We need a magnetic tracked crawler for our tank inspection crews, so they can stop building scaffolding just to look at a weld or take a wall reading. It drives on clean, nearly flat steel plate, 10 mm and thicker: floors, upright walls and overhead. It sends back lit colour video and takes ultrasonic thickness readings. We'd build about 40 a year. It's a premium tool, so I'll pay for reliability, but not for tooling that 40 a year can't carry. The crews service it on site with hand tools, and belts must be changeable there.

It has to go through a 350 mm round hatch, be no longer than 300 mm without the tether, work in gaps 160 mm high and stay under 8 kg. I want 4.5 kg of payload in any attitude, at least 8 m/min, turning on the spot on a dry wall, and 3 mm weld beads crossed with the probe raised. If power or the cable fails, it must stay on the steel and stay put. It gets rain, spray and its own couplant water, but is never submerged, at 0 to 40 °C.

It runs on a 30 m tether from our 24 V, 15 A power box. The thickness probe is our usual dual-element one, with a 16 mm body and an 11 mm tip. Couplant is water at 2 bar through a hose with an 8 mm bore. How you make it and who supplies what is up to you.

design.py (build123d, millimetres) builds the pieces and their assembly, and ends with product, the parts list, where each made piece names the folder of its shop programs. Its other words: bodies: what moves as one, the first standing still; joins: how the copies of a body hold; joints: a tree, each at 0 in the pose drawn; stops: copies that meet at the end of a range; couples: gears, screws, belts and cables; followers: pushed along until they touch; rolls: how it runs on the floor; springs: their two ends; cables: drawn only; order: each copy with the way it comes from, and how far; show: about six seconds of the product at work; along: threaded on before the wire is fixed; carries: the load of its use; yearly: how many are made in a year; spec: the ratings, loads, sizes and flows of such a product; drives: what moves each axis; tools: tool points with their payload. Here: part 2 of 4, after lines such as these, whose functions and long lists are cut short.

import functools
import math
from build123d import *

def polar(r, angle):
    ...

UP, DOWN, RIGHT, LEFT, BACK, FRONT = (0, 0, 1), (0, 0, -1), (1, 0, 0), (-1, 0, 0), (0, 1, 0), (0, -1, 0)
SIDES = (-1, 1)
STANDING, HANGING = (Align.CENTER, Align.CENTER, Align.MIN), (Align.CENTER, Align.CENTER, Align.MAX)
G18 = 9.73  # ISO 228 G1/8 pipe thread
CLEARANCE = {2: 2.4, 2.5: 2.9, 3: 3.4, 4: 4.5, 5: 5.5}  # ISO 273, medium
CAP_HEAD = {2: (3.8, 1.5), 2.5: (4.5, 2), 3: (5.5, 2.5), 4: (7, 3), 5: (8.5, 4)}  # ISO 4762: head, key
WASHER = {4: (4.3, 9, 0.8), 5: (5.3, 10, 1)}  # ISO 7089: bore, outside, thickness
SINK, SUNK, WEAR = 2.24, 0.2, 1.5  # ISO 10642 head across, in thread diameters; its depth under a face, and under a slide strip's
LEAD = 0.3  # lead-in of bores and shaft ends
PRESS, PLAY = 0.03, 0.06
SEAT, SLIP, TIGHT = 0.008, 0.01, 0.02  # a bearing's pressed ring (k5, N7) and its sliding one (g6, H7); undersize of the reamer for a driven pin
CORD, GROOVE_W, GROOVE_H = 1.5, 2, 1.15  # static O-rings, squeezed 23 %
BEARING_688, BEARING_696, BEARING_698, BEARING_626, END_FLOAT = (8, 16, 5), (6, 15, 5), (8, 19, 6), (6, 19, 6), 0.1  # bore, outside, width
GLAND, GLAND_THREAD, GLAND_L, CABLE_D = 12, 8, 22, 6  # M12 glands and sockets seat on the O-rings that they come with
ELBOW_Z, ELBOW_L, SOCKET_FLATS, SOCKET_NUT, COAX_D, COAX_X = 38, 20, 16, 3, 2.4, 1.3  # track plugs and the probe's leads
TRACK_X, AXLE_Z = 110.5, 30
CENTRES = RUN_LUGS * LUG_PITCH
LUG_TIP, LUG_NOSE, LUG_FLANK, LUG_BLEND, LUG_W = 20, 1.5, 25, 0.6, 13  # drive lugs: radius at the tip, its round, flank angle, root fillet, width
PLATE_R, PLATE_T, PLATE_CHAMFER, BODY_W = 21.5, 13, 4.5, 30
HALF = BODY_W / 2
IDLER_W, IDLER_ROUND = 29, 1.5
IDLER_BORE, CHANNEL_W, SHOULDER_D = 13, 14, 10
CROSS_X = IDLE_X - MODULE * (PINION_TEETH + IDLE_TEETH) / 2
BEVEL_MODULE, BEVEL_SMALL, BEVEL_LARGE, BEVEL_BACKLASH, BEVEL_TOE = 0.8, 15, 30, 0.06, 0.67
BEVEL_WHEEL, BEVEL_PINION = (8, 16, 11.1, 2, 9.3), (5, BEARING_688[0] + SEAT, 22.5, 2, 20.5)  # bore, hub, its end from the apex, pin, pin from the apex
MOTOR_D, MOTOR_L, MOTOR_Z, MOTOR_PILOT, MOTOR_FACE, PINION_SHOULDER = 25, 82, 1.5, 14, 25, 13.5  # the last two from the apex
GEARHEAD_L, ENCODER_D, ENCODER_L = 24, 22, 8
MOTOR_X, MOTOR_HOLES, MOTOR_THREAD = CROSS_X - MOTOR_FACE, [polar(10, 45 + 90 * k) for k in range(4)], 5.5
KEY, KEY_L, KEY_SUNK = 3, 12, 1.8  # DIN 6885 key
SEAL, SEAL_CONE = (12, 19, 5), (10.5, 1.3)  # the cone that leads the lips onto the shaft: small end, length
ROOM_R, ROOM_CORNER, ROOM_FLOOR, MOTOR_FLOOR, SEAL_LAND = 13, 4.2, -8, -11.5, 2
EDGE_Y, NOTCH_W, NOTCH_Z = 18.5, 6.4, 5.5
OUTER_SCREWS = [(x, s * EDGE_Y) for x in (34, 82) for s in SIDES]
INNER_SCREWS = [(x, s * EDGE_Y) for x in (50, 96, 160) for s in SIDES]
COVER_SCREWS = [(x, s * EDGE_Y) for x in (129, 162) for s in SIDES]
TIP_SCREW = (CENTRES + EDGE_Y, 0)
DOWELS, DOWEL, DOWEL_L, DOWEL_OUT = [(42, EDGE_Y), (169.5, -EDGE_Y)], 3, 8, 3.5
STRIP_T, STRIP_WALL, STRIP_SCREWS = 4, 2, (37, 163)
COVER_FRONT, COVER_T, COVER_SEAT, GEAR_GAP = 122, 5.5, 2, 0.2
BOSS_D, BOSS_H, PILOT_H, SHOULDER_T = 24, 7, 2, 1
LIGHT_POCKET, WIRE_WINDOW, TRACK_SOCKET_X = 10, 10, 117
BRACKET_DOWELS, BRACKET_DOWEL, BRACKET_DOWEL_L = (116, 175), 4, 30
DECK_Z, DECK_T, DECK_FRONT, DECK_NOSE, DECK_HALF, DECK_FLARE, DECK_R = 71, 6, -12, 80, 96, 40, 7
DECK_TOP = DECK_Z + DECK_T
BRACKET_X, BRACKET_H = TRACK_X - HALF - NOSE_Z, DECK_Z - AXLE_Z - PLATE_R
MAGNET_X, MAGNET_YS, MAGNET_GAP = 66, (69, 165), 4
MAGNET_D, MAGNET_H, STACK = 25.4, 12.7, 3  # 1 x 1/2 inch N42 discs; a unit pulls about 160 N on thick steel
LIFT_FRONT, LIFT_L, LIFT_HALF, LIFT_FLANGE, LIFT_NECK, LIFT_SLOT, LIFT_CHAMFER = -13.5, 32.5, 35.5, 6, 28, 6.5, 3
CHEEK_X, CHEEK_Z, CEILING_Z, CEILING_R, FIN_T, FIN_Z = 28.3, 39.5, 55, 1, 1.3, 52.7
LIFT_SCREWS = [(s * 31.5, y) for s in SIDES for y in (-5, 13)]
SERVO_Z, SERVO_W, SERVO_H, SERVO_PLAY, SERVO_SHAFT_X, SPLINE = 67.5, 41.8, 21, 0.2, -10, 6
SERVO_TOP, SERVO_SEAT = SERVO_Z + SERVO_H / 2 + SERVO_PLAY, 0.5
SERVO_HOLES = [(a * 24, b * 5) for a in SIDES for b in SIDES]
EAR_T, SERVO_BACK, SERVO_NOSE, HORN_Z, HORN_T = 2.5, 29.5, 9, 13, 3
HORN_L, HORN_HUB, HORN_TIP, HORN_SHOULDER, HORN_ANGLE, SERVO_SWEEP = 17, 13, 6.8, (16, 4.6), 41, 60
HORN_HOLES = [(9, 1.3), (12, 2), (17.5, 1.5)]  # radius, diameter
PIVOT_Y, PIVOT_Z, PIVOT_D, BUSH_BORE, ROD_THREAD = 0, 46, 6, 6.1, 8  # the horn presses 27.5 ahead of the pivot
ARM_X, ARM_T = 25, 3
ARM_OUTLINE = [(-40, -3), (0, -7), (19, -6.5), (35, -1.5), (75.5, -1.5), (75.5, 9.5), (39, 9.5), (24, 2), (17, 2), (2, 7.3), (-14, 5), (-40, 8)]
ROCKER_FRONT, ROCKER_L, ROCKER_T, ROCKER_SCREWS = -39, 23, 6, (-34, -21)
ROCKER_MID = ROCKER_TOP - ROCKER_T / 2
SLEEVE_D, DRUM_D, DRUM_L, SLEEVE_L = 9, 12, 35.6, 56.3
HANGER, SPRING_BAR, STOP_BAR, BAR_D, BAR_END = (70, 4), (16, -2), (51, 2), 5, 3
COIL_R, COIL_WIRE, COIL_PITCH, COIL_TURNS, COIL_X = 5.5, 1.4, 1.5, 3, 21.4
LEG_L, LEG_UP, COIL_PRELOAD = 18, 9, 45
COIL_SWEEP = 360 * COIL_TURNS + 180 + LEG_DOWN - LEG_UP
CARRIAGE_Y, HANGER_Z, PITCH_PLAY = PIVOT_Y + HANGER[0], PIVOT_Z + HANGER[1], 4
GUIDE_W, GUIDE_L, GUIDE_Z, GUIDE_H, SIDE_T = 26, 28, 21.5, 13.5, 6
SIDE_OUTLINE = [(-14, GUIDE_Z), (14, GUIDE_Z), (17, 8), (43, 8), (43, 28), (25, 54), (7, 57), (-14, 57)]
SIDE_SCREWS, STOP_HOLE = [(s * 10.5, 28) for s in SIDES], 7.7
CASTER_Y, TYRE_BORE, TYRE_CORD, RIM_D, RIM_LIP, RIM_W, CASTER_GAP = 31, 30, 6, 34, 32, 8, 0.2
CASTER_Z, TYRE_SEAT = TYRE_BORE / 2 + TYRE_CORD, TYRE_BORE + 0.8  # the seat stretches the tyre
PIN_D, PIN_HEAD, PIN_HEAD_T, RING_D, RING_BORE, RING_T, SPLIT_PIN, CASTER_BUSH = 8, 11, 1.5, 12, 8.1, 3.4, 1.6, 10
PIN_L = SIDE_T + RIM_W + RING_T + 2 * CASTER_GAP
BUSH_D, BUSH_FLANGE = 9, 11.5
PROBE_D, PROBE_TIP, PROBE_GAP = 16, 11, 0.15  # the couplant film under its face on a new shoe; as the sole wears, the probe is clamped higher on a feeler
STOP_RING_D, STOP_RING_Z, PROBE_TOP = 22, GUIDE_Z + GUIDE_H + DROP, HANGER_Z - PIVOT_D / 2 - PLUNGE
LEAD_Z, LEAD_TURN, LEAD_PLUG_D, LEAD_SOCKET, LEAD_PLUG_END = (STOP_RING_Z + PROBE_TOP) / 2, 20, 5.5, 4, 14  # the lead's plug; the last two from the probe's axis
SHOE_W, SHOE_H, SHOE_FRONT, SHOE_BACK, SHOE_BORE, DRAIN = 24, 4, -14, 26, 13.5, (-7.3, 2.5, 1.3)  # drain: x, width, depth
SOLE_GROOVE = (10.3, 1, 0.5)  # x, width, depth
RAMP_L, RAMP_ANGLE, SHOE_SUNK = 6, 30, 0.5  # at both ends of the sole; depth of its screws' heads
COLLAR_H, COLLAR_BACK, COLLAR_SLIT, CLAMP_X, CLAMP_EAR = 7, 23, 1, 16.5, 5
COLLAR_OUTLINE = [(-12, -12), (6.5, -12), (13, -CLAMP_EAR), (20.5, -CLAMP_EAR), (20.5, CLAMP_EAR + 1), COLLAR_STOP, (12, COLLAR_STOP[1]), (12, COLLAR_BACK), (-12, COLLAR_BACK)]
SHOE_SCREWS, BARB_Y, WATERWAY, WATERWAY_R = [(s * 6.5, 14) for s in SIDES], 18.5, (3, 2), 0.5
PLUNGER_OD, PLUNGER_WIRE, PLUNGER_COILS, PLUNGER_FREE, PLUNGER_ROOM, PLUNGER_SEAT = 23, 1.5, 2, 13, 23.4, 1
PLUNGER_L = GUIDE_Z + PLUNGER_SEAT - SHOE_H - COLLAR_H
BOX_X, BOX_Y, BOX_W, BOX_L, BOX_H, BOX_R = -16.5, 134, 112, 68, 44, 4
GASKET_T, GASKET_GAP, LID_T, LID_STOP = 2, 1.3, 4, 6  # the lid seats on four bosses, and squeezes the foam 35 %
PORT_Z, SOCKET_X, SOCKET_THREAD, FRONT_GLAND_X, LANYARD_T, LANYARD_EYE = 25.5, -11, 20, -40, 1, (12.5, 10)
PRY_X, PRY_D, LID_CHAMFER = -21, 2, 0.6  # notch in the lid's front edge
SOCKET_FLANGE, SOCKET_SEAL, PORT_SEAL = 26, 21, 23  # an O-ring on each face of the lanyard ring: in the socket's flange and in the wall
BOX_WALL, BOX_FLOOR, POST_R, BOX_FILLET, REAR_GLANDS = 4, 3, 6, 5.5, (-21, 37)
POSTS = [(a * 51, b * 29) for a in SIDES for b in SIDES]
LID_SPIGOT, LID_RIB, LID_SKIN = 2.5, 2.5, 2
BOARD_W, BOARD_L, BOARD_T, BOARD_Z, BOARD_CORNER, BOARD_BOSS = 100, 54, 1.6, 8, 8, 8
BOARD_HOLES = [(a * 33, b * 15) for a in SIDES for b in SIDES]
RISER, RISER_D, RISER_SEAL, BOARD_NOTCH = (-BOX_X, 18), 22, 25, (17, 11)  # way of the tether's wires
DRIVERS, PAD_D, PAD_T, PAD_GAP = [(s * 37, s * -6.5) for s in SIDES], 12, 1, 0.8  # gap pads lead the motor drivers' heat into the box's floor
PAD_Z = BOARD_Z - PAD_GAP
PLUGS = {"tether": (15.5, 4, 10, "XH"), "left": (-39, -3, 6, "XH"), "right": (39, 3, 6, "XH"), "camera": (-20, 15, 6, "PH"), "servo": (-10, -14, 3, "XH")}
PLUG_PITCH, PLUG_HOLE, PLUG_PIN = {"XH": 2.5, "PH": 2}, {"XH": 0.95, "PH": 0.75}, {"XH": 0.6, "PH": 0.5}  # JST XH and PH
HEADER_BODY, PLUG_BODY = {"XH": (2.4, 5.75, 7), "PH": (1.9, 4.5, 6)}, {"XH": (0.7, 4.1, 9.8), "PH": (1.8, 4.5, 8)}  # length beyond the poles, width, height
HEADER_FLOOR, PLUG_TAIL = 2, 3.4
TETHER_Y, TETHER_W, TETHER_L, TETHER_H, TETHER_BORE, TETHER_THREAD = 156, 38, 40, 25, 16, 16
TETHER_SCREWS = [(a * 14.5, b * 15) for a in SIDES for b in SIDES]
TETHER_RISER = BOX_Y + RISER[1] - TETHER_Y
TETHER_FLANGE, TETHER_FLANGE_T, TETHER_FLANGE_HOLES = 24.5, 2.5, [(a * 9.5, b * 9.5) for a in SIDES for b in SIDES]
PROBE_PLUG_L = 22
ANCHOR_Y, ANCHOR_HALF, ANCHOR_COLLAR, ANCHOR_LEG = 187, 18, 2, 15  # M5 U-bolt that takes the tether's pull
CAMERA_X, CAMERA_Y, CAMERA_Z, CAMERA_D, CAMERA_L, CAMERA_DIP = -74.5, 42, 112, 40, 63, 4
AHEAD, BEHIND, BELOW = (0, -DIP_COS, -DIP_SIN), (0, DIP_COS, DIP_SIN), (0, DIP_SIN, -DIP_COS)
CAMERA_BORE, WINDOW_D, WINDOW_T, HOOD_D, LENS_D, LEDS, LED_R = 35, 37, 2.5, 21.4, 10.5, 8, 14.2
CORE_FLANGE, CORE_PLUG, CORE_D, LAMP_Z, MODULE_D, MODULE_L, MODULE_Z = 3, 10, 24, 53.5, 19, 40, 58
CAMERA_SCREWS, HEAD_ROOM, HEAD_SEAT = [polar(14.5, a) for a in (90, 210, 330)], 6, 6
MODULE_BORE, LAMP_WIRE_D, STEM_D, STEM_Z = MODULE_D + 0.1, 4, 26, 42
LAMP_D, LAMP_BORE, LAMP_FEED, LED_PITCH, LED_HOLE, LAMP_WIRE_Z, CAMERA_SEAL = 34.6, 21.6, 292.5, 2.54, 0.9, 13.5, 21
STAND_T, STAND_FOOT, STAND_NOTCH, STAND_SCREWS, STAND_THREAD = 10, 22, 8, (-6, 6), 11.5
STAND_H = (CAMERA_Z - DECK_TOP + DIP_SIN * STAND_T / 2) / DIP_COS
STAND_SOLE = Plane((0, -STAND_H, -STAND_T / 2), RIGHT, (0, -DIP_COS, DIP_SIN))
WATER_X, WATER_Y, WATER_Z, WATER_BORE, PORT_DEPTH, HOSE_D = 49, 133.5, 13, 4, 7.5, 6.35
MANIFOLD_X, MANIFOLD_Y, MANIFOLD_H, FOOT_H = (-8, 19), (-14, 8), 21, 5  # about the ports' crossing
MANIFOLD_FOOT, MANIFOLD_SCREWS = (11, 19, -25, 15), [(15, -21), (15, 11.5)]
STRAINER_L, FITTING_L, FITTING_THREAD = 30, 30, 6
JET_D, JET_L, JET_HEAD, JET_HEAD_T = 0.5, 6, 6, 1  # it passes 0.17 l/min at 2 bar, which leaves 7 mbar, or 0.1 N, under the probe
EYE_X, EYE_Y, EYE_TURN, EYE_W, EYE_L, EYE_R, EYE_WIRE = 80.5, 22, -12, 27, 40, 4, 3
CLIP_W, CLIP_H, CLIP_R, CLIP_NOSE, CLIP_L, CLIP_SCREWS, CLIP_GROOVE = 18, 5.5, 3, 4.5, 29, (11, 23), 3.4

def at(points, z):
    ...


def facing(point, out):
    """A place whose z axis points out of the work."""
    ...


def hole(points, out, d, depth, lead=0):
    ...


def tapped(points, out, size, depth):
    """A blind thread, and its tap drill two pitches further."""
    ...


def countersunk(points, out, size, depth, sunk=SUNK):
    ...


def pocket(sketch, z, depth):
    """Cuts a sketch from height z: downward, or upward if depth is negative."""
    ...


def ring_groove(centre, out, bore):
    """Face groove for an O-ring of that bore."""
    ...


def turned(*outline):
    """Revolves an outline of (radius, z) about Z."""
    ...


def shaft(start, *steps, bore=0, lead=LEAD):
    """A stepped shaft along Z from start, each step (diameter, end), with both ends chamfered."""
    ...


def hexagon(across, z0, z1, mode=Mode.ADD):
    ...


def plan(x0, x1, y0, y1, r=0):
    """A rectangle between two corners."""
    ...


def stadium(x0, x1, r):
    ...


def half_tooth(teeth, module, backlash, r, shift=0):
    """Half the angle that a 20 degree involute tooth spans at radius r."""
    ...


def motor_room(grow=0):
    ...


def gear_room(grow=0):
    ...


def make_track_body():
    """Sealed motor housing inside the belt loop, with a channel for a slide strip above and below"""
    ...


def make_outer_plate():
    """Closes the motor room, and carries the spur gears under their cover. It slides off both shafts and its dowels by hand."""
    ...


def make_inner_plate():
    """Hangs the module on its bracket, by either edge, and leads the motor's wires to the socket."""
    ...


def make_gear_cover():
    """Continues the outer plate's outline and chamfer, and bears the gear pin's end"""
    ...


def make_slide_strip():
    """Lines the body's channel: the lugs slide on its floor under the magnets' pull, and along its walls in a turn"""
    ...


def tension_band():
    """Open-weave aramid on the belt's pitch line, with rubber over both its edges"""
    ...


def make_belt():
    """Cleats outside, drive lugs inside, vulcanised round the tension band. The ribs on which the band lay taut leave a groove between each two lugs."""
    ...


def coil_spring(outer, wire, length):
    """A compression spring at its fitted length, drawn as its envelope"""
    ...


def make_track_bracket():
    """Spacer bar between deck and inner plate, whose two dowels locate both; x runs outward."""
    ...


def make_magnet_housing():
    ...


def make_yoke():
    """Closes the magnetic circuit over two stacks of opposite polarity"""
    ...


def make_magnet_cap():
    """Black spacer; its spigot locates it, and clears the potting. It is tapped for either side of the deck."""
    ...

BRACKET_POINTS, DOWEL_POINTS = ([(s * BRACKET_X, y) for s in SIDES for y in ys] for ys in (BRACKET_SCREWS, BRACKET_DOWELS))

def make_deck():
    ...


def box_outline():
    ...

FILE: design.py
def box_room(grow=0):
    """The inside, with a post in each corner."""
    with BuildSketch() as room:
        Rectangle(BOX_W - 2 * (BOX_WALL - grow), BOX_L - 2 * (BOX_WALL - grow))
        with Locations(*POSTS):
            Circle(POST_R - grow, mode=Mode.SUBTRACT)
        fillet(room.vertices(), BOX_FILLET + grow)
    return room.sketch


def make_box():
    with BuildPart() as box:
        extrude(box_outline(), BOX_H)
        pocket(box_room(), BOX_H, BOX_H - BOX_FLOOR)
        with BuildSketch():
            for driver in DRIVERS:
                boss = min(BOARD_HOLES, key=lambda p: math.dist(p, driver))
                SlotCenterPoint((Vector(driver) + Vector(boss)) / 2, driver, PAD_D)
        extrude(amount=PAD_Z)
        with Locations(*BOARD_HOLES):
            Cylinder(BOARD_BOSS / 2, BOARD_Z, align=STANDING)
        tapped(at(BOARD_HOLES, BOARD_Z), UP, 3, 5.2)
        with Locations(*at(POSTS, BOX_H)):
            Cylinder(LID_STOP / 2, GASKET_GAP, align=STANDING)
        tapped(at(POSTS, BOX_H + GASKET_GAP), UP, 3, 8)
        tapped(at(POSTS, 0), DOWN, 4, 11.5)
        hole(at([RISER], 0), DOWN, RISER_D, BOX_FLOOR)
        ring_groove((*RISER, 0), DOWN, RISER_SEAL)
        hole([(SOCKET_X, -BOX_L / 2, PORT_Z)], FRONT, SOCKET_THREAD, BOX_WALL)
        ring_groove((SOCKET_X, -BOX_L / 2, PORT_Z), FRONT, PORT_SEAL)
        hole([(FRONT_GLAND_X, -BOX_L / 2, PORT_Z)], FRONT, GLAND, BOX_WALL + 4)
        hole([(x, BOX_L / 2, PORT_Z) for x in REAR_GLANDS], BACK, GLAND, BOX_WALL + 4)
    return box.part


def make_lid():
    with BuildPart() as lid:
        extrude(box_outline(), LID_T)
        chamfer(lid.edges().group_by(Axis.Z)[-1], LID_CHAMFER)
        extrude(box_room(-0.2), LID_SPIGOT, dir=DOWN)
        x, y = POSTS[-1][0] - POST_R - LID_RIB + 1, BOX_L / 2 - BOX_WALL - LID_RIB
        pocket(plan(-x, x, -y, y, 8), -LID_SPIGOT, LID_SKIN - LID_T - LID_SPIGOT)
        countersunk(at(POSTS, LID_T), UP, 3, LID_T)
        hole([(PRY_X, -BOX_L / 2, LID_T)], UP, PRY_D, LID_T)
    return lid.part


def make_lid_gasket():
    with BuildPart() as gasket:
        extrude(box_outline(), GASKET_T)
        pocket(box_room(), GASKET_T, GASKET_T)
        hole(at(POSTS, GASKET_T), UP, LID_STOP + 0.4, GASKET_T)
    return gasket.part


def pole_points(x, y, poles, series):
    return [(x + (k - (poles - 1) / 2) * PLUG_PITCH[series], y) for k in range(poles)]


def board_outline():
    w, l, c = BOARD_W / 2, BOARD_L / 2, BOARD_CORNER
    x0, x1, y = RISER[0] - BOARD_NOTCH[0] / 2, RISER[0] + BOARD_NOTCH[0] / 2, BOARD_NOTCH[1]
    return [(c - w, -l), (w - c, -l), (w, c - l), (w, l - c), (w - c, l), (x1, l), (x1, y + 2), (x1 - 2, y), (x0 + 2, y), (x0, y + 2), (x0, l), (c - w, l), (-w, l - c), (-w, c - l)]


def make_main_board():
    """Motor drivers, controller, serial link and regulators"""
    with BuildPart() as board:
        with BuildSketch():
            Polygon(*board_outline(), align=None)
        extrude(amount=BOARD_T)
        hole(at(BOARD_HOLES, BOARD_T), UP, 3.2, BOARD_T)
        for x, y, poles, series in PLUGS.values():
            hole(at(pole_points(x, y, poles, series), BOARD_T), UP, PLUG_HOLE[series], BOARD_T)
    return board.part


def make_tether_block():
    """Takes the tether's flanged socket and the probe's, whose leads are plugged together in its open top; the rest rise into the box"""
    with BuildPart() as block:
        extrude(plan(-TETHER_W / 2, TETHER_W / 2, -TETHER_L / 2, TETHER_L / 2, 3), TETHER_H, dir=DOWN)
        hole([(0, TETHER_RISER, 0)], UP, RISER_D, TETHER_H - 3)
        ring_groove((0, TETHER_RISER, 0), UP, RISER_SEAL)
        hole([(0, -TETHER_L / 2, -TETHER_H / 2)], FRONT, GLAND, TETHER_L / 2 + TETHER_RISER)
        hole([(0, TETHER_L / 2, -TETHER_H / 2)], BACK, TETHER_BORE, TETHER_L / 2 - TETHER_RISER, LEAD)
        tapped([(x, TETHER_L / 2, z - TETHER_H / 2) for x, z in TETHER_FLANGE_HOLES], BACK, 3, 6.5)
        hole(at(TETHER_SCREWS, 0), UP, CLEARANCE[4], TETHER_H)
    return block.part


# ---------------------------------------------------------------- camera
def make_camera_housing():
    """Clear sleeve, bonded on the core; the sealed camera is changed as a whole."""
    with BuildPart() as housing:
        with Locations((0, 0, CORE_FLANGE)):
            Cylinder(CAMERA_D / 2, CAMERA_L - CORE_FLANGE, align=STANDING)
        fillet(housing.edges().sort_by(Axis.Z)[-1], 1)
        hole([(0, 0, CORE_FLANGE)], DOWN, CAMERA_BORE, CAMERA_L - CORE_FLANGE, LEAD)
        hole([(0, 0, CAMERA_L)], UP, WINDOW_D + 0.2, WINDOW_T)
    return housing.part


def make_camera_window():
    """Cast sheet, which keeps its optical faces; it is bonded in the sleeve's rebate."""
    with BuildPart() as window:
        Cylinder(WINDOW_D / 2, WINDOW_T, align=STANDING)
    return window.part


def make_camera_core():
    """Holds the camera module; its hood keeps the lamps' glare from the lens."""
    with BuildPart() as core:
        front = CAMERA_L - WINDOW_T - 0.1
        shaft(0, (CAMERA_D, CORE_FLANGE), (CAMERA_BORE - 0.15, CORE_PLUG), (STEM_D, STEM_Z), (CORE_D, LAMP_Z), (HOOD_D, front))
        hole([(0, 0, 0)], DOWN, MODULE_BORE, MODULE_Z, LEAD)
        hole([(0, 0, front)], UP, LENS_D, front, 1.5)
        tapped(at(CAMERA_SCREWS, 0), DOWN, 3, 6.8)
        hole([(0, -STEM_D / 2, LAMP_WIRE_Z)], FRONT, LAMP_WIRE_D, STEM_D / 2)
        hole([(0, -STEM_D / 2, MODULE_Z - MODULE_L / 2)], FRONT, 3, STEM_D / 2)
    return core.part


LED_PLACES = [Location(polar(LED_R, 360 * k / LEDS), 90 + 360 * k / LEDS) for k in range(LEDS)]
LAMP_PADS = [polar(LED_R + s * 1.1, LAMP_FEED) for s in SIDES]


def make_lamp_board():
    with BuildPart() as board:
        shaft(0, (LAMP_D, BOARD_T), bore=LAMP_BORE, lead=0)
        with Locations(*[place * Pos(s * LED_PITCH / 2, 0) for place in LED_PLACES for s in SIDES], *LAMP_PADS):
            Hole(LED_HOLE / 2)
    return board.part


def make_camera_stand():
    """Blue upright behind the camera, with a slanted sole; a screw head and a cable pass beside its foot."""
    with BuildPart() as stand:
        foot = -STAND_H
        with BuildSketch() as outline:
            add(plan(-CAMERA_D / 2, CAMERA_D / 2, foot + STAND_NOTCH, 0))
            add(plan(-STAND_FOOT / 2, STAND_FOOT / 2, foot - 1, 0))
            fillet([v for v in outline.vertices() if abs(v.X) < STAND_FOOT / 2 + 1 and abs(v.Y - foot - STAND_NOTCH) < 0.01], 3.5)
            Circle(CAMERA_D / 2)
        extrude(amount=-STAND_T)
        split(bisect_by=STAND_SOLE, keep=Keep.BOTTOM)
        hole([(0, 0, -STAND_T)], DOWN, GLAND, STAND_T)
        ring_groove((0, 0, 0), UP, CAMERA_SEAL)
        hole(at(CAMERA_SCREWS, 0), UP, CLEARANCE[3], STAND_T)
        hole(at(CAMERA_SCREWS, -STAND_T), DOWN, HEAD_ROOM, STAND_T - HEAD_SEAT)
        tapped([(x, foot, -STAND_T / 2) for x in STAND_SCREWS], STAND_SOLE.z_dir, 4, STAND_THREAD)
    return stand.part


# ---------------------------------------------------------------- probe lift
def make_lift_block():
    """Servo bracket and cheeks in one; it slides into the deck's notch. The origin is on its front face, at the deck's top."""
    window, cheek, ceiling, fin = SERVO_W / 2 + SERVO_PLAY, CHEEK_Z - DECK_TOP, CEILING_Z - DECK_TOP, FIN_Z - DECK_TOP
    half = [(window, SERVO_TOP - DECK_TOP), (window, fin), (window + FIN_T, fin), (window + FIN_T, ceiling), (CHEEK_X, ceiling),
            (CHEEK_X, cheek), (LIFT_HALF, cheek), (LIFT_HALF, -LIFT_SLOT - LIFT_CHAMFER), (LIFT_HALF - LIFT_CHAMFER, -LIFT_SLOT),
            (LIFT_NECK, -LIFT_SLOT), (LIFT_NECK, 0), (LIFT_HALF, 0), (LIFT_HALF, LIFT_FLANGE)]
    with BuildPart() as block:
        with BuildSketch(Plane.XZ):
            Polygon(*half, *[(-x, z) for x, z in half[::-1]], align=None)
            fillet([v for v in vertices() if math.dist((abs(v.X), v.Y), (CHEEK_X, ceiling)) < 0.01], CEILING_R)
        extrude(amount=LIFT_L, dir=BACK)
        hole([(x, y - LIFT_FRONT, LIFT_FLANGE) for x, y in LIFT_SCREWS], UP, CLEARANCE[3], LIFT_FLANGE)
        with BuildSketch(Plane.XZ):
            add(plan(-LIFT_NECK, LIFT_NECK, 2 * SERVO_Z - SERVO_TOP - DECK_TOP, 0))
            fillet(vertices().group_by(Axis.Y)[0], 1.6)
        extrude(amount=SERVO_SEAT, dir=BACK, mode=Mode.SUBTRACT)
        tapped([(x, SERVO_SEAT, SERVO_Z - DECK_TOP + z) for x, z in SERVO_HOLES], FRONT, 3, 8.5)
        hole([(LIFT_HALF, PIVOT_Y - LIFT_FRONT, PIVOT_Z - DECK_TOP)], RIGHT, PIVOT_D - TIGHT, 2 * LIFT_HALF, LEAD)
    return block.part


def make_lift_arm():
    with BuildPart() as arm:
        with BuildSketch() as outline:
            Polygon(*ARM_OUTLINE, align=None)
            fillet(outline.vertices().group_by(Axis.X)[0], 1)
            fillet([v for v in outline.vertices() if v.X > ROCKER_SCREWS[0]], 5)
        extrude(amount=ARM_T)
        hole([(0, 0, ARM_T)], UP, SLEEVE_D, ARM_T, LEAD)
        hole(at([HANGER] + [(x, ROCKER_MID) for x in ROCKER_SCREWS], ARM_T), UP, CLEARANCE[3], ARM_T)
        hole(at([SPRING_BAR, STOP_BAR], ARM_T), UP, BAR_END, ARM_T)
    return arm.part


def make_rocker_plate():
    """The horn presses on its top."""
    with BuildPart() as plate:
        extrude(plan(-ARM_X, ARM_X, ROCKER_FRONT, ROCKER_FRONT + ROCKER_L), ROCKER_T / 2, both=True)
        for s in SIDES:
            tapped([(s * ARM_X, y, 0) for y in ROCKER_SCREWS], (s, 0, 0), 3, 8)
    return plate.part


def make_pivot_sleeve():
    """Bush of both arms and arbor of both springs, captive between the cheeks."""
    with BuildPart() as sleeve:
        shaft(-SLEEVE_L / 2, (SLEEVE_D + 2 * PRESS, -DRUM_L / 2), (DRUM_D, DRUM_L / 2), (SLEEVE_D + 2 * PRESS, SLEEVE_L / 2), bore=BUSH_BORE)
    return sleeve.part


def make_cross_bar():
    """One takes the springs' legs, the other limits the carriage's pitch"""
    with BuildPart() as bar:
        end = ARM_X + ARM_T - 0.2
        shaft(-end, (BAR_END - PLAY, -ARM_X), (BAR_D, ARM_X), (BAR_END - PLAY, end))
    return bar.part


def make_hanger_rod():
    with BuildPart() as rod:
        shaft(-ARM_X, (PIVOT_D, ARM_X))
        for s in SIDES:
            tapped([(0, 0, s * ARM_X)], (0, 0, s), 3, ROD_THREAD)
    return rod.part


def spring_path(hand):
    """Centre line of a lift spring, from the tip of the leg under the lift block to the tip of the leg on the spring bar."""
    rise = COIL_PITCH * COIL_SWEEP / 360
    coil = Rot(0, 0, 90 + LEG_UP) * Edge.make_helix(COIL_PITCH, rise, COIL_R, (0, 0, -rise / 2))
    coil = coil.mirror(Plane.XY) if hand > 0 else coil
    first, last = (Vector(way.X, way.Y).normalized() * LEG_L for way in (coil % 0, coil % 1))
    return Wire([Edge.make_line(coil @ 0 - first, coil @ 0), coil, Edge.make_line(coil @ 1, coil @ 1 + last)])


def lift_spring(hand):
    path = spring_path(hand)
    with BuildPart() as spring:
        with BuildSketch(Plane(path @ 0, z_dir=path % 0)):
            Circle(COIL_WIRE / 2)
        sweep(path=path)
    return spring.part


def make_right_lift_spring():
    return lift_spring(1)


def make_left_lift_spring():
    return lift_spring(-1)


# ---------------------------------------------------------------- probe carriage
def make_probe_guide():
    with BuildPart() as guide:
        Box(GUIDE_W, GUIDE_L, GUIDE_H, align=STANDING)
        hole([(0, 0, GUIDE_H)], UP, PROBE_D, GUIDE_H, LEAD)
        hole([(0, 0, 0)], DOWN, PLUNGER_ROOM, PLUNGER_SEAT)
        for s in SIDES:
            tapped([(s * GUIDE_W / 2, y, z - GUIDE_Z) for y, z in SIDE_SCREWS], (s, 0, 0), 3, 7)
    return guide.part


def make_carriage_side():
    """Both sides are this piece, one turned round, so that one wheel runs ahead of the probe and one behind it."""
    with BuildPart() as side:
        with BuildSketch() as outline:
            Polygon(*SIDE_OUTLINE, align=None)
            fillet([v for v in outline.vertices() if v.Y > GUIDE_Z + 1 or (v.X > 0 and v.Y > GUIDE_Z - 1)], 5)
        extrude(amount=SIDE_T)
        hole([(CASTER_Y, CASTER_Z, 0)], DOWN, PIN_D, SIDE_T, LEAD)
        hole([(0, HANGER_Z, SIDE_T)], UP, BUSH_D, SIDE_T, LEAD)
        hole([(HANGER[0] - STOP_BAR[0], PIVOT_Z + STOP_BAR[1], SIDE_T)], UP, STOP_HOLE, SIDE_T)
        countersunk(at(SIDE_SCREWS, SIDE_T), UP, 3, SIDE_T)
    return side.part


def make_carriage_bush():
    with BuildPart() as bush:
        shaft(0, (BUSH_D + 2 * PRESS, SIDE_T), (BUSH_FLANGE, ARM_X - GUIDE_W / 2 - 0.15), bore=BUSH_BORE)
    return bush.part


def make_carriage_wheel():
    with BuildPart() as wheel:
        shaft(-RIM_W / 2, (RIM_D, 0), (RIM_LIP, RIM_W / 2), lead=0)
        Torus((TYRE_SEAT + TYRE_CORD) / 2, TYRE_CORD / 2, mode=Mode.SUBTRACT)
        hole([(0, 0, RIM_W / 2)], UP, CASTER_BUSH, RIM_W, LEAD)
    return wheel.part


def make_wheel_pin():
    with BuildPart() as pin:
        shaft(-PIN_HEAD_T, (PIN_HEAD, 0), (PIN_D + PRESS, SIDE_T), (PIN_D - PLAY, PIN_L))
        hole([(0, PIN_D / 2, PIN_L - RING_T / 2)], BACK, SPLIT_PIN, PIN_D)
    return pin.part


def make_wheel_collar():
    with BuildPart() as collar:
        shaft(-RING_T / 2, (RING_D, RING_T / 2), bore=RING_BORE)
        hole([(0, RING_D / 2, 0)], BACK, SPLIT_PIN, RING_D)
    return collar.part


def make_probe_collar(slit=True):
    """Slit clamp on the probe; it carries the shoe and the hose barb."""
    with BuildPart() as collar:
        with BuildSketch() as outline:
            Polygon(*COLLAR_OUTLINE, align=None)
            fillet([v for v in outline.vertices() if SHOE_W / 2 - 1 < v.X < CLAMP_X and v.Y < COLLAR_BACK - 1], 2.2)
        extrude(amount=COLLAR_H)
        hole([(0, 0, COLLAR_H)], UP, PROBE_D, COLLAR_H, LEAD)
        if slit:
            pocket(plan(0, 2 * CLAMP_X, -COLLAR_SLIT / 2, COLLAR_SLIT / 2), COLLAR_H, COLLAR_H)
        hole([(CLAMP_X, -CLAMP_EAR, COLLAR_H / 2)], FRONT, CLEARANCE[4], CLAMP_EAR)
        tapped([(CLAMP_X, 0, COLLAR_H / 2)], FRONT, 4, 6.5)
        hole(at(SHOE_SCREWS, COLLAR_H), UP, 3, COLLAR_H)
        hole([(0, BARB_Y, COLLAR_H)], UP, 5, COLLAR_H)
    return collar.part


def make_stop_ring():
    """Rests on the guide when the probe is off the steel. With its plug drawn and this screw eased, the probe drops out downward"""
    with BuildPart() as ring:
        shaft(STOP_RING_Z, (STOP_RING_D, PROBE_TOP), bore=PROBE_D)
        hole([(0, -STOP_RING_D / 2, LEAD_Z)], FRONT, LEAD_PLUG_D + 0.3, STOP_RING_D / 2)
        hole([(0, STOP_RING_D / 2, LEAD_Z)], BACK, 3, STOP_RING_D / 2)
    return ring.part


def make_shoe(stock=0):
    """Hardened wear shoe, ramped at both ends; the couplant fills the ring round the probe's tip and leaves by the drain. stock is left on both faces for grinding."""
    slope, sole, top = math.tan(math.radians(RAMP_ANGLE)), -stock, SHOE_H + stock
    rise, run = RAMP_L * slope, RAMP_L + stock / slope
    with BuildPart() as shoe:
        with BuildSketch(Plane.YZ):
            Polygon((SHOE_FRONT, top), (SHOE_FRONT, rise), (SHOE_FRONT + run, sole), (SHOE_BACK - run, sole), (SHOE_BACK, rise), (SHOE_BACK, top), align=None)
        extrude(amount=SHOE_W / 2, both=True)
        pocket(Rot(0, 0, 90) * stadium(0, BARB_Y, WATERWAY[0] / 2), top, WATERWAY[1] + stock)
        fillet(shoe.edges().filter_by_position(Axis.Z, SHOE_H - WATERWAY[1] - 0.01, SHOE_H - WATERWAY[1] + 0.01).filter_by_position(Axis.X, -WATERWAY[0], WATERWAY[0]), WATERWAY_R)
        hole([(0, 0, top)], UP, SHOE_BORE, top - sole)
        for (x, width, depth), end in ((DRAIN, 0), (SOLE_GROOVE, SHOE_BACK)):
            pocket(Pos(x, 0) * Rot(0, 0, 90) * stadium(SHOE_FRONT, end, width / 2), sole, sole - depth)
        countersunk(at(SHOE_SCREWS, sole), DOWN, 3, top - sole, SHOE_SUNK + stock)
    return shoe.part


def make_probe_spring():
    return coil_spring(PLUNGER_OD, PLUNGER_WIRE, PLUNGER_L)


# ---------------------------------------------------------------- couplant manifold and fall ring
def make_manifold():
    """Elbow block with two G1/8 ports."""
    with BuildPart() as manifold:
        extrude(plan(*MANIFOLD_X, *MANIFOLD_Y, 1), MANIFOLD_H)
        extrude(plan(*MANIFOLD_FOOT, 1), FOOT_H)
        for point, out, reach in (((0, MANIFOLD_Y[0], WATER_Z), FRONT, -MANIFOLD_Y[0]), ((MANIFOLD_X[1], 0, WATER_Z), RIGHT, MANIFOLD_X[1])):
            tapped([point], out, G18, PORT_DEPTH)
            hole([point], out, WATER_BORE, reach + WATER_BORE / 2)
        hole(at(MANIFOLD_SCREWS, FOOT_H), UP, CLEARANCE[3], FOOT_H)
    return manifold.part

def make_ring_clip():
    with BuildPart() as clip:
        extrude(plan(-CLIP_W / 2, CLIP_W / 2, -CLIP_NOSE, CLIP_L), CLIP_H)
        fillet(clip.edges().filter_by(Axis.X).group_by(Axis.Y)[0].sort_by(Axis.Z)[-1], CLIP_R)
        pocket(plan(-CLIP_W, CLIP_W, -CLIP_GROOVE / 2, CLIP_GROOVE / 2), 0, -CLIP_GROOVE)
        hole([(0, y, CLIP_H) for y in CLIP_SCREWS], UP, CLEARANCE[5], CLIP_H)
    return clip.part


# ---------------------------------------------------------------- bought parts
@functools.cache
def cap_screw(d, length):
    head, key = CAP_HEAD[d]
    with BuildPart() as screw:
        shaft(-length, (d, 0), (head, d), lead=d / 10)
        hexagon(key, 0.45 * d, d, Mode.SUBTRACT)
    return screw.part


@functools.cache
def sunk_screw(d, length):
    with BuildPart() as screw:
        turned((0, -length), (0.4 * d, -length), (d / 2, 0.1 * d - length), (d / 2, (1 - SINK) * d / 2), (SINK * d / 2, 0), (0, 0))
        hexagon(d / 2 + 0.5, -0.44 * d, 0, Mode.SUBTRACT)
    return screw.part


@functools.cache
def dome_screw(length, cross=False, d=3):
    """ISO 7380 button head, or with cross an M3 ISO 7045 pan head."""
    head, rim, high = (5.6, 1, 2.4) if cross else (1.9 * d, 0.25, 0.55 * d)
    with BuildPart() as screw:
        with BuildSketch(Plane.XZ):
            with BuildLine():
                Polyline((0.4 * d, high), (0, high), (0, -length), (0.4 * d, -length), (d / 2, 0.3 - length), (d / 2, 0), (head / 2, 0), (head / 2, rim))
                RadiusArc((head / 2, rim), (0.4 * d, high), -2.8)
            make_face()
        revolve(axis=Axis.Z)
        if cross:
            with Locations((0, 0, high)):
                Box(3, 0.7, 1.4, align=HANGING, mode=Mode.SUBTRACT)
                Box(0.7, 3, 1.4, align=HANGING, mode=Mode.SUBTRACT)
        else:
            hexagon(d - 1, 0.2 * d, high, Mode.SUBTRACT)
    return screw.part


def lock_nut():
    """ISO 7040 M5, with a nylon insert."""
    with BuildPart() as nut:
        shaft(0, (7.5, 6.2), lead=0.5)
        hexagon(8, 0, 4.7)
        Hole(2.5)
    return nut.part


def set_screw(d, length):
    with BuildPart() as screw:
        turned((0, -length), (0.38 * d, -length), (d / 2, 0.12 * d - length), (d / 2, 0), (0, 0))
        hexagon(d / 2, -0.39 * length, 0, Mode.SUBTRACT)
    return screw.part


@functools.cache
def round_part(d, length, bore=0, lead=0):
    """Dowel, washer, bush, magnet or bearing ring, standing on z = 0."""
    with BuildPart() as part:
        shaft(0, (d, length), bore=bore, lead=lead)
    return part.part


def washer(d):
    bore, outside, thick = WASHER[d]
    return round_part(outside, thick, bore)


def inner_ring(bore, outside, width):
    return round_part(bore + 0.32 * (outside - bore), width, bore)


def outer_ring(bore, outside, width):
    return round_part(outside, width, bore + 0.32 * (outside - bore) + 0.4, LEAD)


def loop(path, d):
    """A closed loop of round section."""
    with BuildPart() as ring:
        with BuildSketch(Plane(path @ 0, z_dir=path % 0)):
            Circle(d / 2)
        sweep(path=path)
    return ring.part


def fall_ring():
    return loop(plan(-EYE_W / 2, EYE_W / 2, 0, EYE_L, EYE_R).wire(), EYE_WIRE)


def o_ring(bore, cord=CORD):
    with BuildPart() as ring:
        Torus((bore + cord) / 2, cord / 2)
    return ring.part


def laid_o_ring(room):
    """An O-ring as it lies in the groove round a room."""
    return loop(room(SEAL_LAND).wire(), CORD)


def lip_seal():
    """Its open side and main lip face the water at z = 0; a second lip stands behind it."""
    bore, outside, width = (SEAL[0] / 2, SEAL[1] / 2, SEAL[2])
    with BuildPart() as seal:
        turned((outside - 1, 0), (outside, 0), (outside, width), (bore + 0.5, width), (bore + 0.5, 3.9), (bore - 0.1, 3.4), (bore - 0.1, 3.1), (bore + 0.5, 2.6),
               (bore - 0.15, 1.5), (bore - 0.15, 1), (bore + 0.9, 0.7), (bore + 1.3, 3.6), (outside - 1, 3.6))
    return seal.part


def parallel_key():
    with BuildPart() as key:
        with BuildSketch(Plane.YZ):
            SlotOverall(KEY_L, KEY, rotation=90)
        extrude(amount=KEY)
    return key.part


def bevel_gear(teeth, mate, bore, hub, end, pin, pin_z, shoulder=0):
    """Straight bevel gear with its apex at the origin; the teeth are a third of the cone long. shoulder: where a bearing stands on its hub."""
    cone, r, inner = math.atan2(teeth, mate), BEVEL_MODULE * teeth / 2, BEVEL_TOE
    virtual, m = r / math.cos(cone), BEVEL_MODULE
    spot = lambda h, y=0, f=1: (f * (r + h * math.cos(cone)), f * y, f * (r / math.tan(cone) - h * math.sin(cone)))
    flank = [polar(virtual + h * m, half_tooth(teeth / math.cos(cone), m, BEVEL_BACKLASH, virtual + h * m)) for h in (-1.5, -0.5, 0, 0.5, 1)]
    section = [(x - virtual, -y) for x, y in flank] + [(x - virtual, y) for x, y in flank[::-1]]
    tooth = Solid.make_loft([Wire.make_polygon([spot(h, y, f) for h, y in section]) for f in (inner + 0.01, 0.99)], ruled=True)
    toe, heel, back = (spot(h * m, 0, f)[::2] for h, f in ((-1.25, inner), (-1.25, 1), (-2, 1)))
    with BuildPart() as gear:
        turned((bore / 2, toe[1]), toe, heel, back, (hub / 2, back[1]), (hub / 2, end), (bore / 2, end))
        if shoulder:
            shaft(shoulder - 1, (SHOULDER_D, shoulder), bore=bore, lead=0)
        with PolarLocations(0, teeth):
            add(tooth)
        hole([(hub / 2, 0, pin_z)], RIGHT, pin, hub)
    return gear.part


def gearmotor():
    """Gearhead, motor and encoder behind the face at z = 0. The lead's header on the encoder opens toward -x, into the body's wire window."""
    with BuildPart() as motor:
        shaft(-MOTOR_L, (ENCODER_D, ENCODER_L - MOTOR_L), (MOTOR_D - 0.6, -GEARHEAD_L), (MOTOR_D, 0), (MOTOR_PILOT - 0.02, 2))
        with Locations(MOTOR_HEADER):
            Box(*plug_size(6, header=True), align=STANDING)
            with Locations((0, 0, HEADER_FLOOR)):
                Box(*plug_size(6), align=STANDING, mode=Mode.SUBTRACT)
        hole([(0, 0, 2)], UP, BEVEL_PINION[0] + 0.04, 8)
        hole(at(MOTOR_HOLES, 0), UP, 2, MOTOR_THREAD)
    return motor.part


def motor_plug():
    """Its locking ramps grip in the header; they are drawn as an interference"""
    with BuildPart() as plug:
        length, width, high = plug_size(6)
        Box(length + PRESS, width + PRESS, high - HEADER_FLOOR, align=STANDING)
    return plug.part


def gearmotor_shaft():
    bore, _, _, pin, pin_z = BEVEL_PINION
    with BuildPart() as part:
        shaft(-6, (bore, MOTOR_FACE - 9))
        hole([(bore / 2, 0, MOTOR_FACE - pin_z)], RIGHT, pin, bore)
    return part.part


def cable_gland():
    with BuildPart() as gland:
        turned((0, -GLAND_THREAD), (GLAND / 2, -GLAND_THREAD), (GLAND / 2, 5.5), (7.5, 5.5), (7.5, 17), (7.3, 19), (6, GLAND_L), (0, GLAND_L))
        hexagon(15, 0, 3.5)
        hexagon(15, 7, 16)
        hole([(0, 0, GLAND_L)], UP, CABLE_D + 0.2, GLAND_L + GLAND_THREAD)
    return gland.part


def track_socket():
    """Put in from behind, on its own O-ring; the flats of its flange lie along its key."""
    wall = PLATE_T - LIGHT_POCKET
    with BuildPart() as socket:
        with BuildSketch(Plane.XY.offset(-wall)):
            Circle(SOCKET_FLATS / 2 + 1.5)
            Rectangle(2 * SOCKET_FLATS, SOCKET_FLATS, mode=Mode.INTERSECT)
        extrude(amount=-2.5)
        shaft(-wall - 4.5, (GLAND, SOCKET_NUT + 2), (11, 14))
        pocket(plan(4, 6, -1, 1), 14, 8)
    return socket.part


def socket_nut():
    with BuildPart() as nut:
        hexagon(15, 0, SOCKET_NUT)
        Hole(GLAND / 2)
    return nut.part


def track_plug():
    """Keyed, angled plug with its coupling nut; the cable leaves rearward."""
    with BuildPart() as plug:
        shaft(6, (15, 16), (12, ELBOW_Z + 6), lead=0.8)
        with Locations(facing((0, 0, ELBOW_Z), RIGHT)):
            Cylinder(5, ELBOW_L, align=STANDING)
        hole([(0, 0, 6)], DOWN, 11, 8)
        extrude(Pos(0, 0, 7) * plan(4, 6, -1, 1), 7)
    return plug.part


def servo():
    """Hitec HS-5646WP; z runs forward from the back of its ears."""
    with BuildPart() as case:
        extrude(Pos(0, 0, -SERVO_BACK) * plan(-SERVO_W / 2, SERVO_W / 2, -SERVO_H / 2, SERVO_H / 2, 1.5), SERVO_BACK)
        extrude(plan(-20, 20, -10, 10, 1.5), SERVO_NOSE)
        fillet(case.edges().group_by(Axis.Z)[-1], 1)
        extrude(plan(-27, 27, -9.3, 9.3, 2), EAR_T)
        with Locations((0, 0, EAR_T)):
            Box(52, 1.2, 2, align=STANDING)
        with BuildSketch(Plane.XY.offset(SERVO_NOSE)):
            add(plan(SERVO_SHAFT_X, 13.5, -8.8, 8.8, 1))
            with Locations((SERVO_SHAFT_X, 0)):
                Circle(8.8)
            with Locations((10, 0)):
                Circle(6)
        extrude(amount=1.5)
        pocket(plan(2, 11.5, -8, 8, 0.5), SERVO_NOSE + 1.5, 0.3)
        hole(at(SERVO_HOLES, EAR_T), UP, CLEARANCE[3], EAR_T)
        hole([(SERVO_SHAFT_X, 0, SERVO_NOSE + 1.5)], UP, SPLINE + 0.04, 6)
        with Locations((0, 0, -SERVO_BACK)):
            Cylinder(4, 3, align=HANGING)
    return case.part


def servo_spline():
    with BuildPart() as spline:
        shaft(SERVO_NOSE - 4.5, (SPLINE, HORN_Z + 1))
        hole([(0, 0, HORN_Z + 1)], UP, 3, 6)
    return spline.part


def touching(centre, r, point, side):
    """Where a line from a point touches a circle."""
    x, y = point[0] - centre[0], point[1] - centre[1]
    dx, dy = polar(r, math.degrees(math.atan2(y, x) + side * math.acos(r / math.hypot(x, y))))
    return centre[0] + dx, centre[1] + dy


def servo_horn():
    flank = [touching((0, 0), HORN_HUB / 2, HORN_SHOULDER, 1), HORN_SHOULDER, touching((HORN_L, 0), HORN_TIP / 2, HORN_SHOULDER, -1)]
    with BuildPart() as horn:
        with BuildSketch(Plane.XY.offset(HORN_Z)):
            Circle(HORN_HUB / 2)
            Polygon(*[(x, -y) for x, y in flank], *flank[::-1], align=None)
            with Locations((HORN_L, 0)):
                Circle(HORN_TIP / 2)
        extrude(amount=HORN_T)
        with Locations((0, 0, HORN_Z)):
            Cylinder(4.5, 2, align=HANGING)
        hole([(0, 0, HORN_Z - 2)], DOWN, SPLINE, 3)
        hole([(0, 0, HORN_Z + HORN_T)], UP, 9, 1)
        hole([(0, 0, HORN_Z + HORN_T)], UP, 3.2, HORN_T)
        for x, d in HORN_HOLES:
            hole([(x, 0, HORN_Z + HORN_T)], UP, d, HORN_T)
    return horn.part


def probe():
    """Dual element probe, with the socket for its lead sunk in its side."""
    with BuildPart() as part:
        shaft(PROBE_GAP, (PROBE_TIP, SHOE_H), (PROBE_D - 0.04, PROBE_TOP))
        hole([(0, -PROBE_D / 2, LEAD_Z)], FRONT, LEAD_PLUG_D, PROBE_D / 2 - LEAD_SOCKET)
    return part.part


def probe_socket():
    """Twin coaxial feed-through; the tether socket's two leads are pushed onto its back once it is screwed in."""
    with BuildPart() as socket:
        shaft(-GLAND_THREAD, (GLAND, 0), (9, 10))
        hexagon(15, 0, 3)
    return socket.part


def probe_plug():
    with BuildPart() as plug:
        shaft(4, (13, 14), (9, PROBE_PLUG_L), lead=0.8)
        hole([(0, 0, 4)], DOWN, 9, 6)
    return plug.part


def split_pin():
    """ISO 1234, with its eye above the collar and its legs spread below."""
    r, half = RING_D / 2, SPLIT_PIN / 2 - 0.1
    with BuildPart() as pin:
        with BuildSketch():
            with Locations((0, r + 1.9)):
                Circle(1.8)
                Circle(1, mode=Mode.SUBTRACT)
        with BuildSketch(Plane.ZY):
            Polygon((half, r + 0.6), (-half, r + 0.6), (-half, -r - 2), (3.2, -r - 8.4), (3.8, -r - 8), (0.1, -r - 1.8), (0.3, -r - 1.2), (4.7, -r - 3.1), (4.9, -r - 2.4), (half, -r - 0.1), align=None)
        extrude(amount=0.35, both=True)
    return pin.part


def hose_barb():
    with BuildPart() as barb:
        turned((0, -4), (2.5, -4), (2.5, 0), (2, 0), (2, 8), (2.5, 8), (1.9, 12), (0, 12))
        hexagon(7, 0, 3)
        hole([(0, 0, 12)], UP, 2.5, 16)
    return barb.part


def strainer():
    with BuildPart() as part:
        shaft(-6, (G18, 0), (18.5, STRAINER_L), bore=WATER_BORE, lead=0.8)
        hole([(0, 0, STRAINER_L)], UP, G18, PORT_DEPTH)
    return part.part


def push_in_fitting():
    with BuildPart() as part:
        shaft(-FITTING_THREAD, (G18, 0), (12, FITTING_L))
        hexagon(15.5, 0, 8)
        hole([(0, 0, FITTING_L)], UP, WATER_BORE, 2 * FITTING_L)
        hole([(0, 0, FITTING_L)], UP, 8, 6)
    return part.part


def flow_jet():
    """Pressed into the fitting's inlet, behind the strainer; the water holds it on its head, in which the orifice lies."""
    with BuildPart() as jet:
        shaft(-JET_HEAD_T, (JET_HEAD, 0), (WATER_BORE + PRESS, JET_L), bore=JET_D, lead=0.2)
        hole([(0, 0, JET_L)], UP, WATER_BORE / 2, JET_L)
    return jet.part


def release_collet():
    with BuildPart() as collet:
        shaft(FITTING_L - 6, (8, FITTING_L + 1.6), (11, FITTING_L + 3.4), bore=HOSE_D + 0.05)
    return collet.part


def locking_clip():
    """Horseshoe behind the collet, with two horns and a grip loop."""
    with BuildPart() as clip:
        with BuildSketch(Plane.XY.offset(FITTING_L + 0.1)):
            Circle(5.4)
            with Locations((3.6, 0)):
                Ellipse(5, 4.6)
                Ellipse(3.4, 3.2, mode=Mode.SUBTRACT)
            Circle(5.4)
            with PolarLocations(6, 2, 138, 168):
                SlotOverall(4.5, 2.2)
            Circle(4, mode=Mode.SUBTRACT)
            add(plan(-8, 0, -3.4, 3.4), mode=Mode.SUBTRACT)
        extrude(amount=1.4)
    return clip.part


def check_valve():
    with BuildPart() as valve:
        shaft(-6, (G18, 0), (13.8, 20), (7.2, 33.5), lead=0.6)
        with Locations(*[(0, 0, 26.2 + 1.2 * k) for k in range(6)]):
            Cone(4, 3.6, 0.9, align=STANDING)
        hexagon(14, 0, 5)
        hexagon(13, 20, 25)
        hole([(0, 0, 33.5)], UP, WATER_BORE, 40)
    return valve.part


def servo_connector():
    """Panel socket with its plug screwed on."""
    with BuildPart() as part:
        turned((0, -9), (7, -9), (7, -6), (SOCKET_THREAD / 2, -6), (SOCKET_THREAD / 2, LANYARD_T), (SOCKET_FLANGE / 2, LANYARD_T), (SOCKET_FLANGE / 2, 3.5), (10, 3.5), (10, 5),
               (12, 5), (12, 19), (10.5, 21), (9, 21), (9, 32), (7.5, 33), (7.5, 39), (5, 42), (0, 42))
        ring_groove((0, 0, LANYARD_T), DOWN, SOCKET_SEAL)
        with Locations((0, 0, 12)):
            with PolarLocations(12.3, 12):
                Cylinder(1, 12, mode=Mode.SUBTRACT)
    return part.part


def lanyard_ring():
    """Metal ring under the socket's flange, with an eye for the dust cap's cord."""
    with BuildPart() as ring:
        with BuildSketch():
            Circle(14.5)
            with Locations(LANYARD_EYE):
                Circle(2.5)
                Circle(0.9, mode=Mode.SUBTRACT)
            Circle(SOCKET_THREAD / 2 + 0.1, mode=Mode.SUBTRACT)
        extrude(amount=LANYARD_T)
    return ring.part


def dust_cap():
    with BuildPart() as cap:
        shaft(0, (8, 12), (13, 24), lead=1)
        hole([(0, 0, 24)], UP, 10, 8)
    return cap.part


def tether_socket():
    """Its spigot seals in the block's bore with its own O-ring."""
    with BuildPart() as socket:
        shaft(-8, (TETHER_BORE - 0.1, 0), (TETHER_THREAD, 20))
        extrude(plan(-TETHER_FLANGE / 2, TETHER_FLANGE / 2, -TETHER_FLANGE / 2, TETHER_FLANGE / 2, 2.5), TETHER_FLANGE_T)
        hole(at(TETHER_FLANGE_HOLES, TETHER_FLANGE_T), UP, 3.2, TETHER_FLANGE_T)
    return socket.part


def lock_ring():
    with BuildPart() as ring:
        shaft(10, (23, 28), bore=TETHER_THREAD, lead=1.5)
        with Locations((0, 0, 19)):
            with PolarLocations(12, 16):
                Cylinder(1, 18, mode=Mode.SUBTRACT)
    return ring.part


def tether_boot():
    with BuildPart() as boot:
        turned((0, 20), (TETHER_THREAD / 2, 20), (TETHER_THREAD / 2, 28), (10, 28), (10, 45), (5.5, 63), (0, 63))
    return boot.part


def tether_anchor():
    """U-bolt with a collar on each leg."""
    with BuildPart() as bolt:
        with BuildSketch(Plane.XY.offset(ANCHOR_COLLAR)) as section:
            with Locations((ANCHOR_HALF, 0)):
                Circle(2.5)
        revolve(section.sketch, Axis((0, 0, ANCHOR_COLLAR), FRONT), 180)
        with Locations(*[(s * ANCHOR_HALF, 0) for s in SIDES]):
            Cylinder(5, ANCHOR_COLLAR, align=STANDING)
            Cylinder(2.5, ANCHOR_LEG, align=HANGING)
    return bolt.part


def plug_size(poles, series="XH", header=False):
    """JST XH or PH"""
    ends, width, high = (HEADER_BODY if header else PLUG_BODY)[series]
    return poles * PLUG_PITCH[series] + ends, width, high


def board_plug(poles, series):
    """JST header with its keyed plug."""
    with BuildPart() as plug:
        Box(*plug_size(poles, series, header=True), align=STANDING)
        Box(*plug_size(poles, series), align=STANDING)
        with Locations(*pole_points(0, 0, poles, series)):
            Box(PLUG_PIN[series], PLUG_PIN[series], PLUG_TAIL, align=HANGING)
    return plug.part


def camera_module():
    """With the keyed socket for its cable at the back."""
    with BuildPart() as module:
        shaft(MODULE_Z - MODULE_L, (MODULE_D, MODULE_Z), (LENS_D - 0.5, MODULE_Z + 1.2))
        with Locations((0, 0, MODULE_Z - MODULE_L)):
            Box(10, 4, 4, align=HANGING)
        hole([(0, 0, MODULE_Z + 1.2)], UP, 4, 0.6, 0.5)
    return module.part


def led():
    with BuildPart() as lamp:
        shaft(0, (5.8, 1), (4.8, 4.8), lead=0)
        fillet(lamp.edges().sort_by(Axis.Z)[-1], 2.2)
        with GridLocations(LED_PITCH, 0, 2, 1):
            Box(0.46, 0.5, 4, align=HANGING)
    return lamp.part


# ---------------------------------------------------------------- places
TRACKS = [Location(Plane((s * TRACK_X, 0, AXLE_Z), x_dir=BACK, z_dir=(s, 0, 0))) for s in SIDES]
OUTER, INNER = Pos(0, 0, HALF), Pos(0, 0, -HALF) * Rot(180, 0, 0)
PLATES = (OUTER, INNER)
MOTOR = Location(Plane((MOTOR_X, 0, MOTOR_Z), x_dir=UP, z_dir=RIGHT))
MOTOR_HEADER = Location(Plane((3 - ENCODER_D / 2, 0, ENCODER_L / 2 - MOTOR_L), x_dir=BACK, z_dir=LEFT))
APEX = Location(Plane((CROSS_X, 0, MOTOR_Z), x_dir=DOWN, z_dir=LEFT))
STRIPS = [Rot(s * 90, 0, 0) * Pos(0, 0, LUG_TIP - STRIP_T) for s in SIDES]
COVER = Pos(0, 0, HALF + PLATE_T - COVER_T)
SEAL_LIFT = CORD / 2 - GROOVE_H
MAGNETS = [Pos(s * MAGNET_X, y, MAGNET_GAP) * Rot(0, 0, 90 - 90 * s) for s in SIDES for y in MAGNET_YS]
BOX = Pos(BOX_X, BOX_Y, DECK_TOP)
BOARD_TOP = BOARD_Z + BOARD_T
TETHER = Pos(0, TETHER_Y, DECK_Z)
TETHER_SOCKET = TETHER * Location(Plane((0, TETHER_L / 2, -TETHER_H / 2), x_dir=RIGHT, z_dir=BACK))
PROBE_SOCKET = TETHER * facing((0, -TETHER_L / 2, -TETHER_H / 2), FRONT)
SERVO_SOCKET = BOX * Location(Plane((SOCKET_X, -BOX_L / 2, PORT_Z), x_dir=RIGHT, z_dir=FRONT))
CAMERA = Location(Plane((CAMERA_X, CAMERA_Y, CAMERA_Z), x_dir=RIGHT, z_dir=AHEAD))
SERVO = Location(Plane((0, LIFT_FRONT + SERVO_SEAT, SERVO_Z), x_dir=RIGHT, z_dir=FRONT))
SERVO_SHAFT = SERVO * Pos(SERVO_SHAFT_X, 0)
PIVOT = Location(Plane((0, PIVOT_Y, PIVOT_Z), x_dir=BACK, z_dir=RIGHT))
CARRIAGE = Pos(0, CARRIAGE_Y, 0)
PROBE = CARRIAGE * Rot(0, 0, LEAD_TURN)
CHEEKS = [CARRIAGE * Location(Plane((s * GUIDE_W / 2, 0, 0), x_dir=(0, s, 0), z_dir=(s, 0, 0))) for s in SIDES]
CASTERS = [cheek * Pos(CASTER_Y, CASTER_Z) for cheek in CHEEKS]
RIM_MID = SIDE_T + CASTER_GAP + RIM_W / 2
WATER = Pos(WATER_X, WATER_Y, DECK_TOP)
STRAINER = WATER * Location(Plane((0, MANIFOLD_Y[0], WATER_Z), x_dir=RIGHT, z_dir=FRONT))
FITTING = STRAINER * Pos(0, 0, STRAINER_L)
CLIP_TURN = -50
EYE = Pos(EYE_X, EYE_Y, DECK_TOP) * Rot(0, 0, EYE_TURN)
DUST_CAP = facing((-54, 70, DECK_TOP + 1.5), (0.5, 0, math.sqrt(0.75)))


def in_tracks(part, *places):
    """Copies of a part at these places of the left module, then of the right one."""
    return [track * place * part for track in TRACKS for place in places or [Pos()]]


def on_board(name):
    """A plug at its place on the main board."""
    x, y, poles, series = PLUGS[name]
    return BOX * Pos(x, y, BOARD_TOP) * board_plug(poles, series)


def spots(points, z):
    return [Pos(x, y, z) for x, y in points]


if __name__ == "__main__":
    gland, bracket, arm, bar = cable_gland(), make_track_bracket(), make_lift_arm(), make_cross_bar()
    housing, cap, yoke, magnet = make_magnet_housing(), make_magnet_cap(), make_yoke(), round_part(MAGNET_D, MAGNET_H, lead=0.15)
    side, bush, wheel, tyre = make_carriage_side(), make_carriage_bush(), make_carriage_wheel(), o_ring(TYRE_BORE, TYRE_CORD)
    pin, collar, cotter, lamp, riser_seal = make_wheel_pin(), make_wheel_collar(), split_pin(), led(), o_ring(RISER_SEAL)
    idler_bearings = [Pos(0, 0, -IDLER_W / 2), Pos(0, 0, IDLER_W / 2 - BEARING_688[2])]
    inboard_drive, outboard_drive = Pos(CENTRES, 0, -HALF - BEARING_688[2]), Pos(CENTRES, 0, HALF - PILOT_H)
    inboard_cross, outboard_cross = Pos(CROSS_X, 0, ROOM_FLOOR - BEARING_696[2]), Pos(CROSS_X, 0, HALF - PILOT_H - END_FLOAT)
    rim, nut = Pos(CENTRES, 0, -CHANNEL_W / 2), lock_nut()
    assembly = Compound(children=[
        Pos(0, 0, DECK_Z) * make_deck(),  # Deck-1
        *[Pos(s * BRACKET_X, 0, DECK_Z - BRACKET_H / 2) * Rot(0, 90 - 90 * s, 0) * bracket for s in SIDES],  # Track bracket
        *[place * washer(5) for place in spots(BRACKET_POINTS, DECK_TOP)],  # Bracket washer
        *[place * cap_screw(5, 35) for place in spots(BRACKET_POINTS, DECK_TOP + WASHER[5][2])],  # Bracket screw
        *[place * round_part(BRACKET_DOWEL, BRACKET_DOWEL_L, lead=0.4) for place in spots(DOWEL_POINTS, DECK_TOP - BRACKET_DOWEL_L)],  # Bracket dowel

        *in_tracks(make_track_body()),  # Track body
        *in_tracks(make_outer_plate(), OUTER),  # Outer plate
        *in_tracks(make_inner_plate(), INNER),  # Inner plate
        *in_tracks(make_gear_cover(), COVER),  # Gear cover
        *in_tracks(make_belt()),  # Belt
        *in_tracks(tension_band()),  # Tension band
        *in_tracks(make_slide_strip(), *STRIPS),  # Slide strip
        *in_tracks(sunk_screw(3, 8), *[strip * Pos(x, 0, STRIP_T - WEAR) for strip in STRIPS for x in STRIP_SCREWS]),  # Strip screw
        *in_tracks(round_part(DOWEL, DOWEL_L, lead=LEAD), *[plate * p for plate in PLATES for p in spots(DOWELS, DOWEL_OUT - DOWEL_L)]),  # Plate dowel
        *in_tracks(cap_screw(3, 10), *[OUTER * p for p in spots(OUTER_SCREWS, NOTCH_Z)]),  # Outer plate screw
        *in_tracks(cap_screw(3, 10), *[INNER * p for p in spots(INNER_SCREWS, NOTCH_Z)]),  # Inner plate screw
        *in_tracks(dome_screw(14), *[COVER * p for p in spots(COVER_SCREWS, COVER_SEAT)]),  # Cover screw
        *in_tracks(dome_screw(8), COVER * Pos(*TIP_SCREW, COVER_SEAT)),  # Cover tip screw
        *in_tracks(laid_o_ring(motor_room), *[plate * Pos(0, 0, SEAL_LIFT) for plate in PLATES]),  # Motor room O-ring
        *in_tracks(laid_o_ring(gear_room), COVER * Pos(0, 0, SEAL_LIFT)),  # Gear room O-ring
        *in_tracks(track_socket(), INNER * Pos(TRACK_SOCKET_X, 0, PLATE_T)),  # Track socket
        *in_tracks(socket_nut(), INNER * Pos(TRACK_SOCKET_X, 0, PLATE_T)),  # Socket nut
        *in_tracks(track_plug(), INNER * Pos(TRACK_SOCKET_X, 0, PLATE_T)),  # Track plug

        *in_tracks(gearmotor(), MOTOR),  # Gearmotor
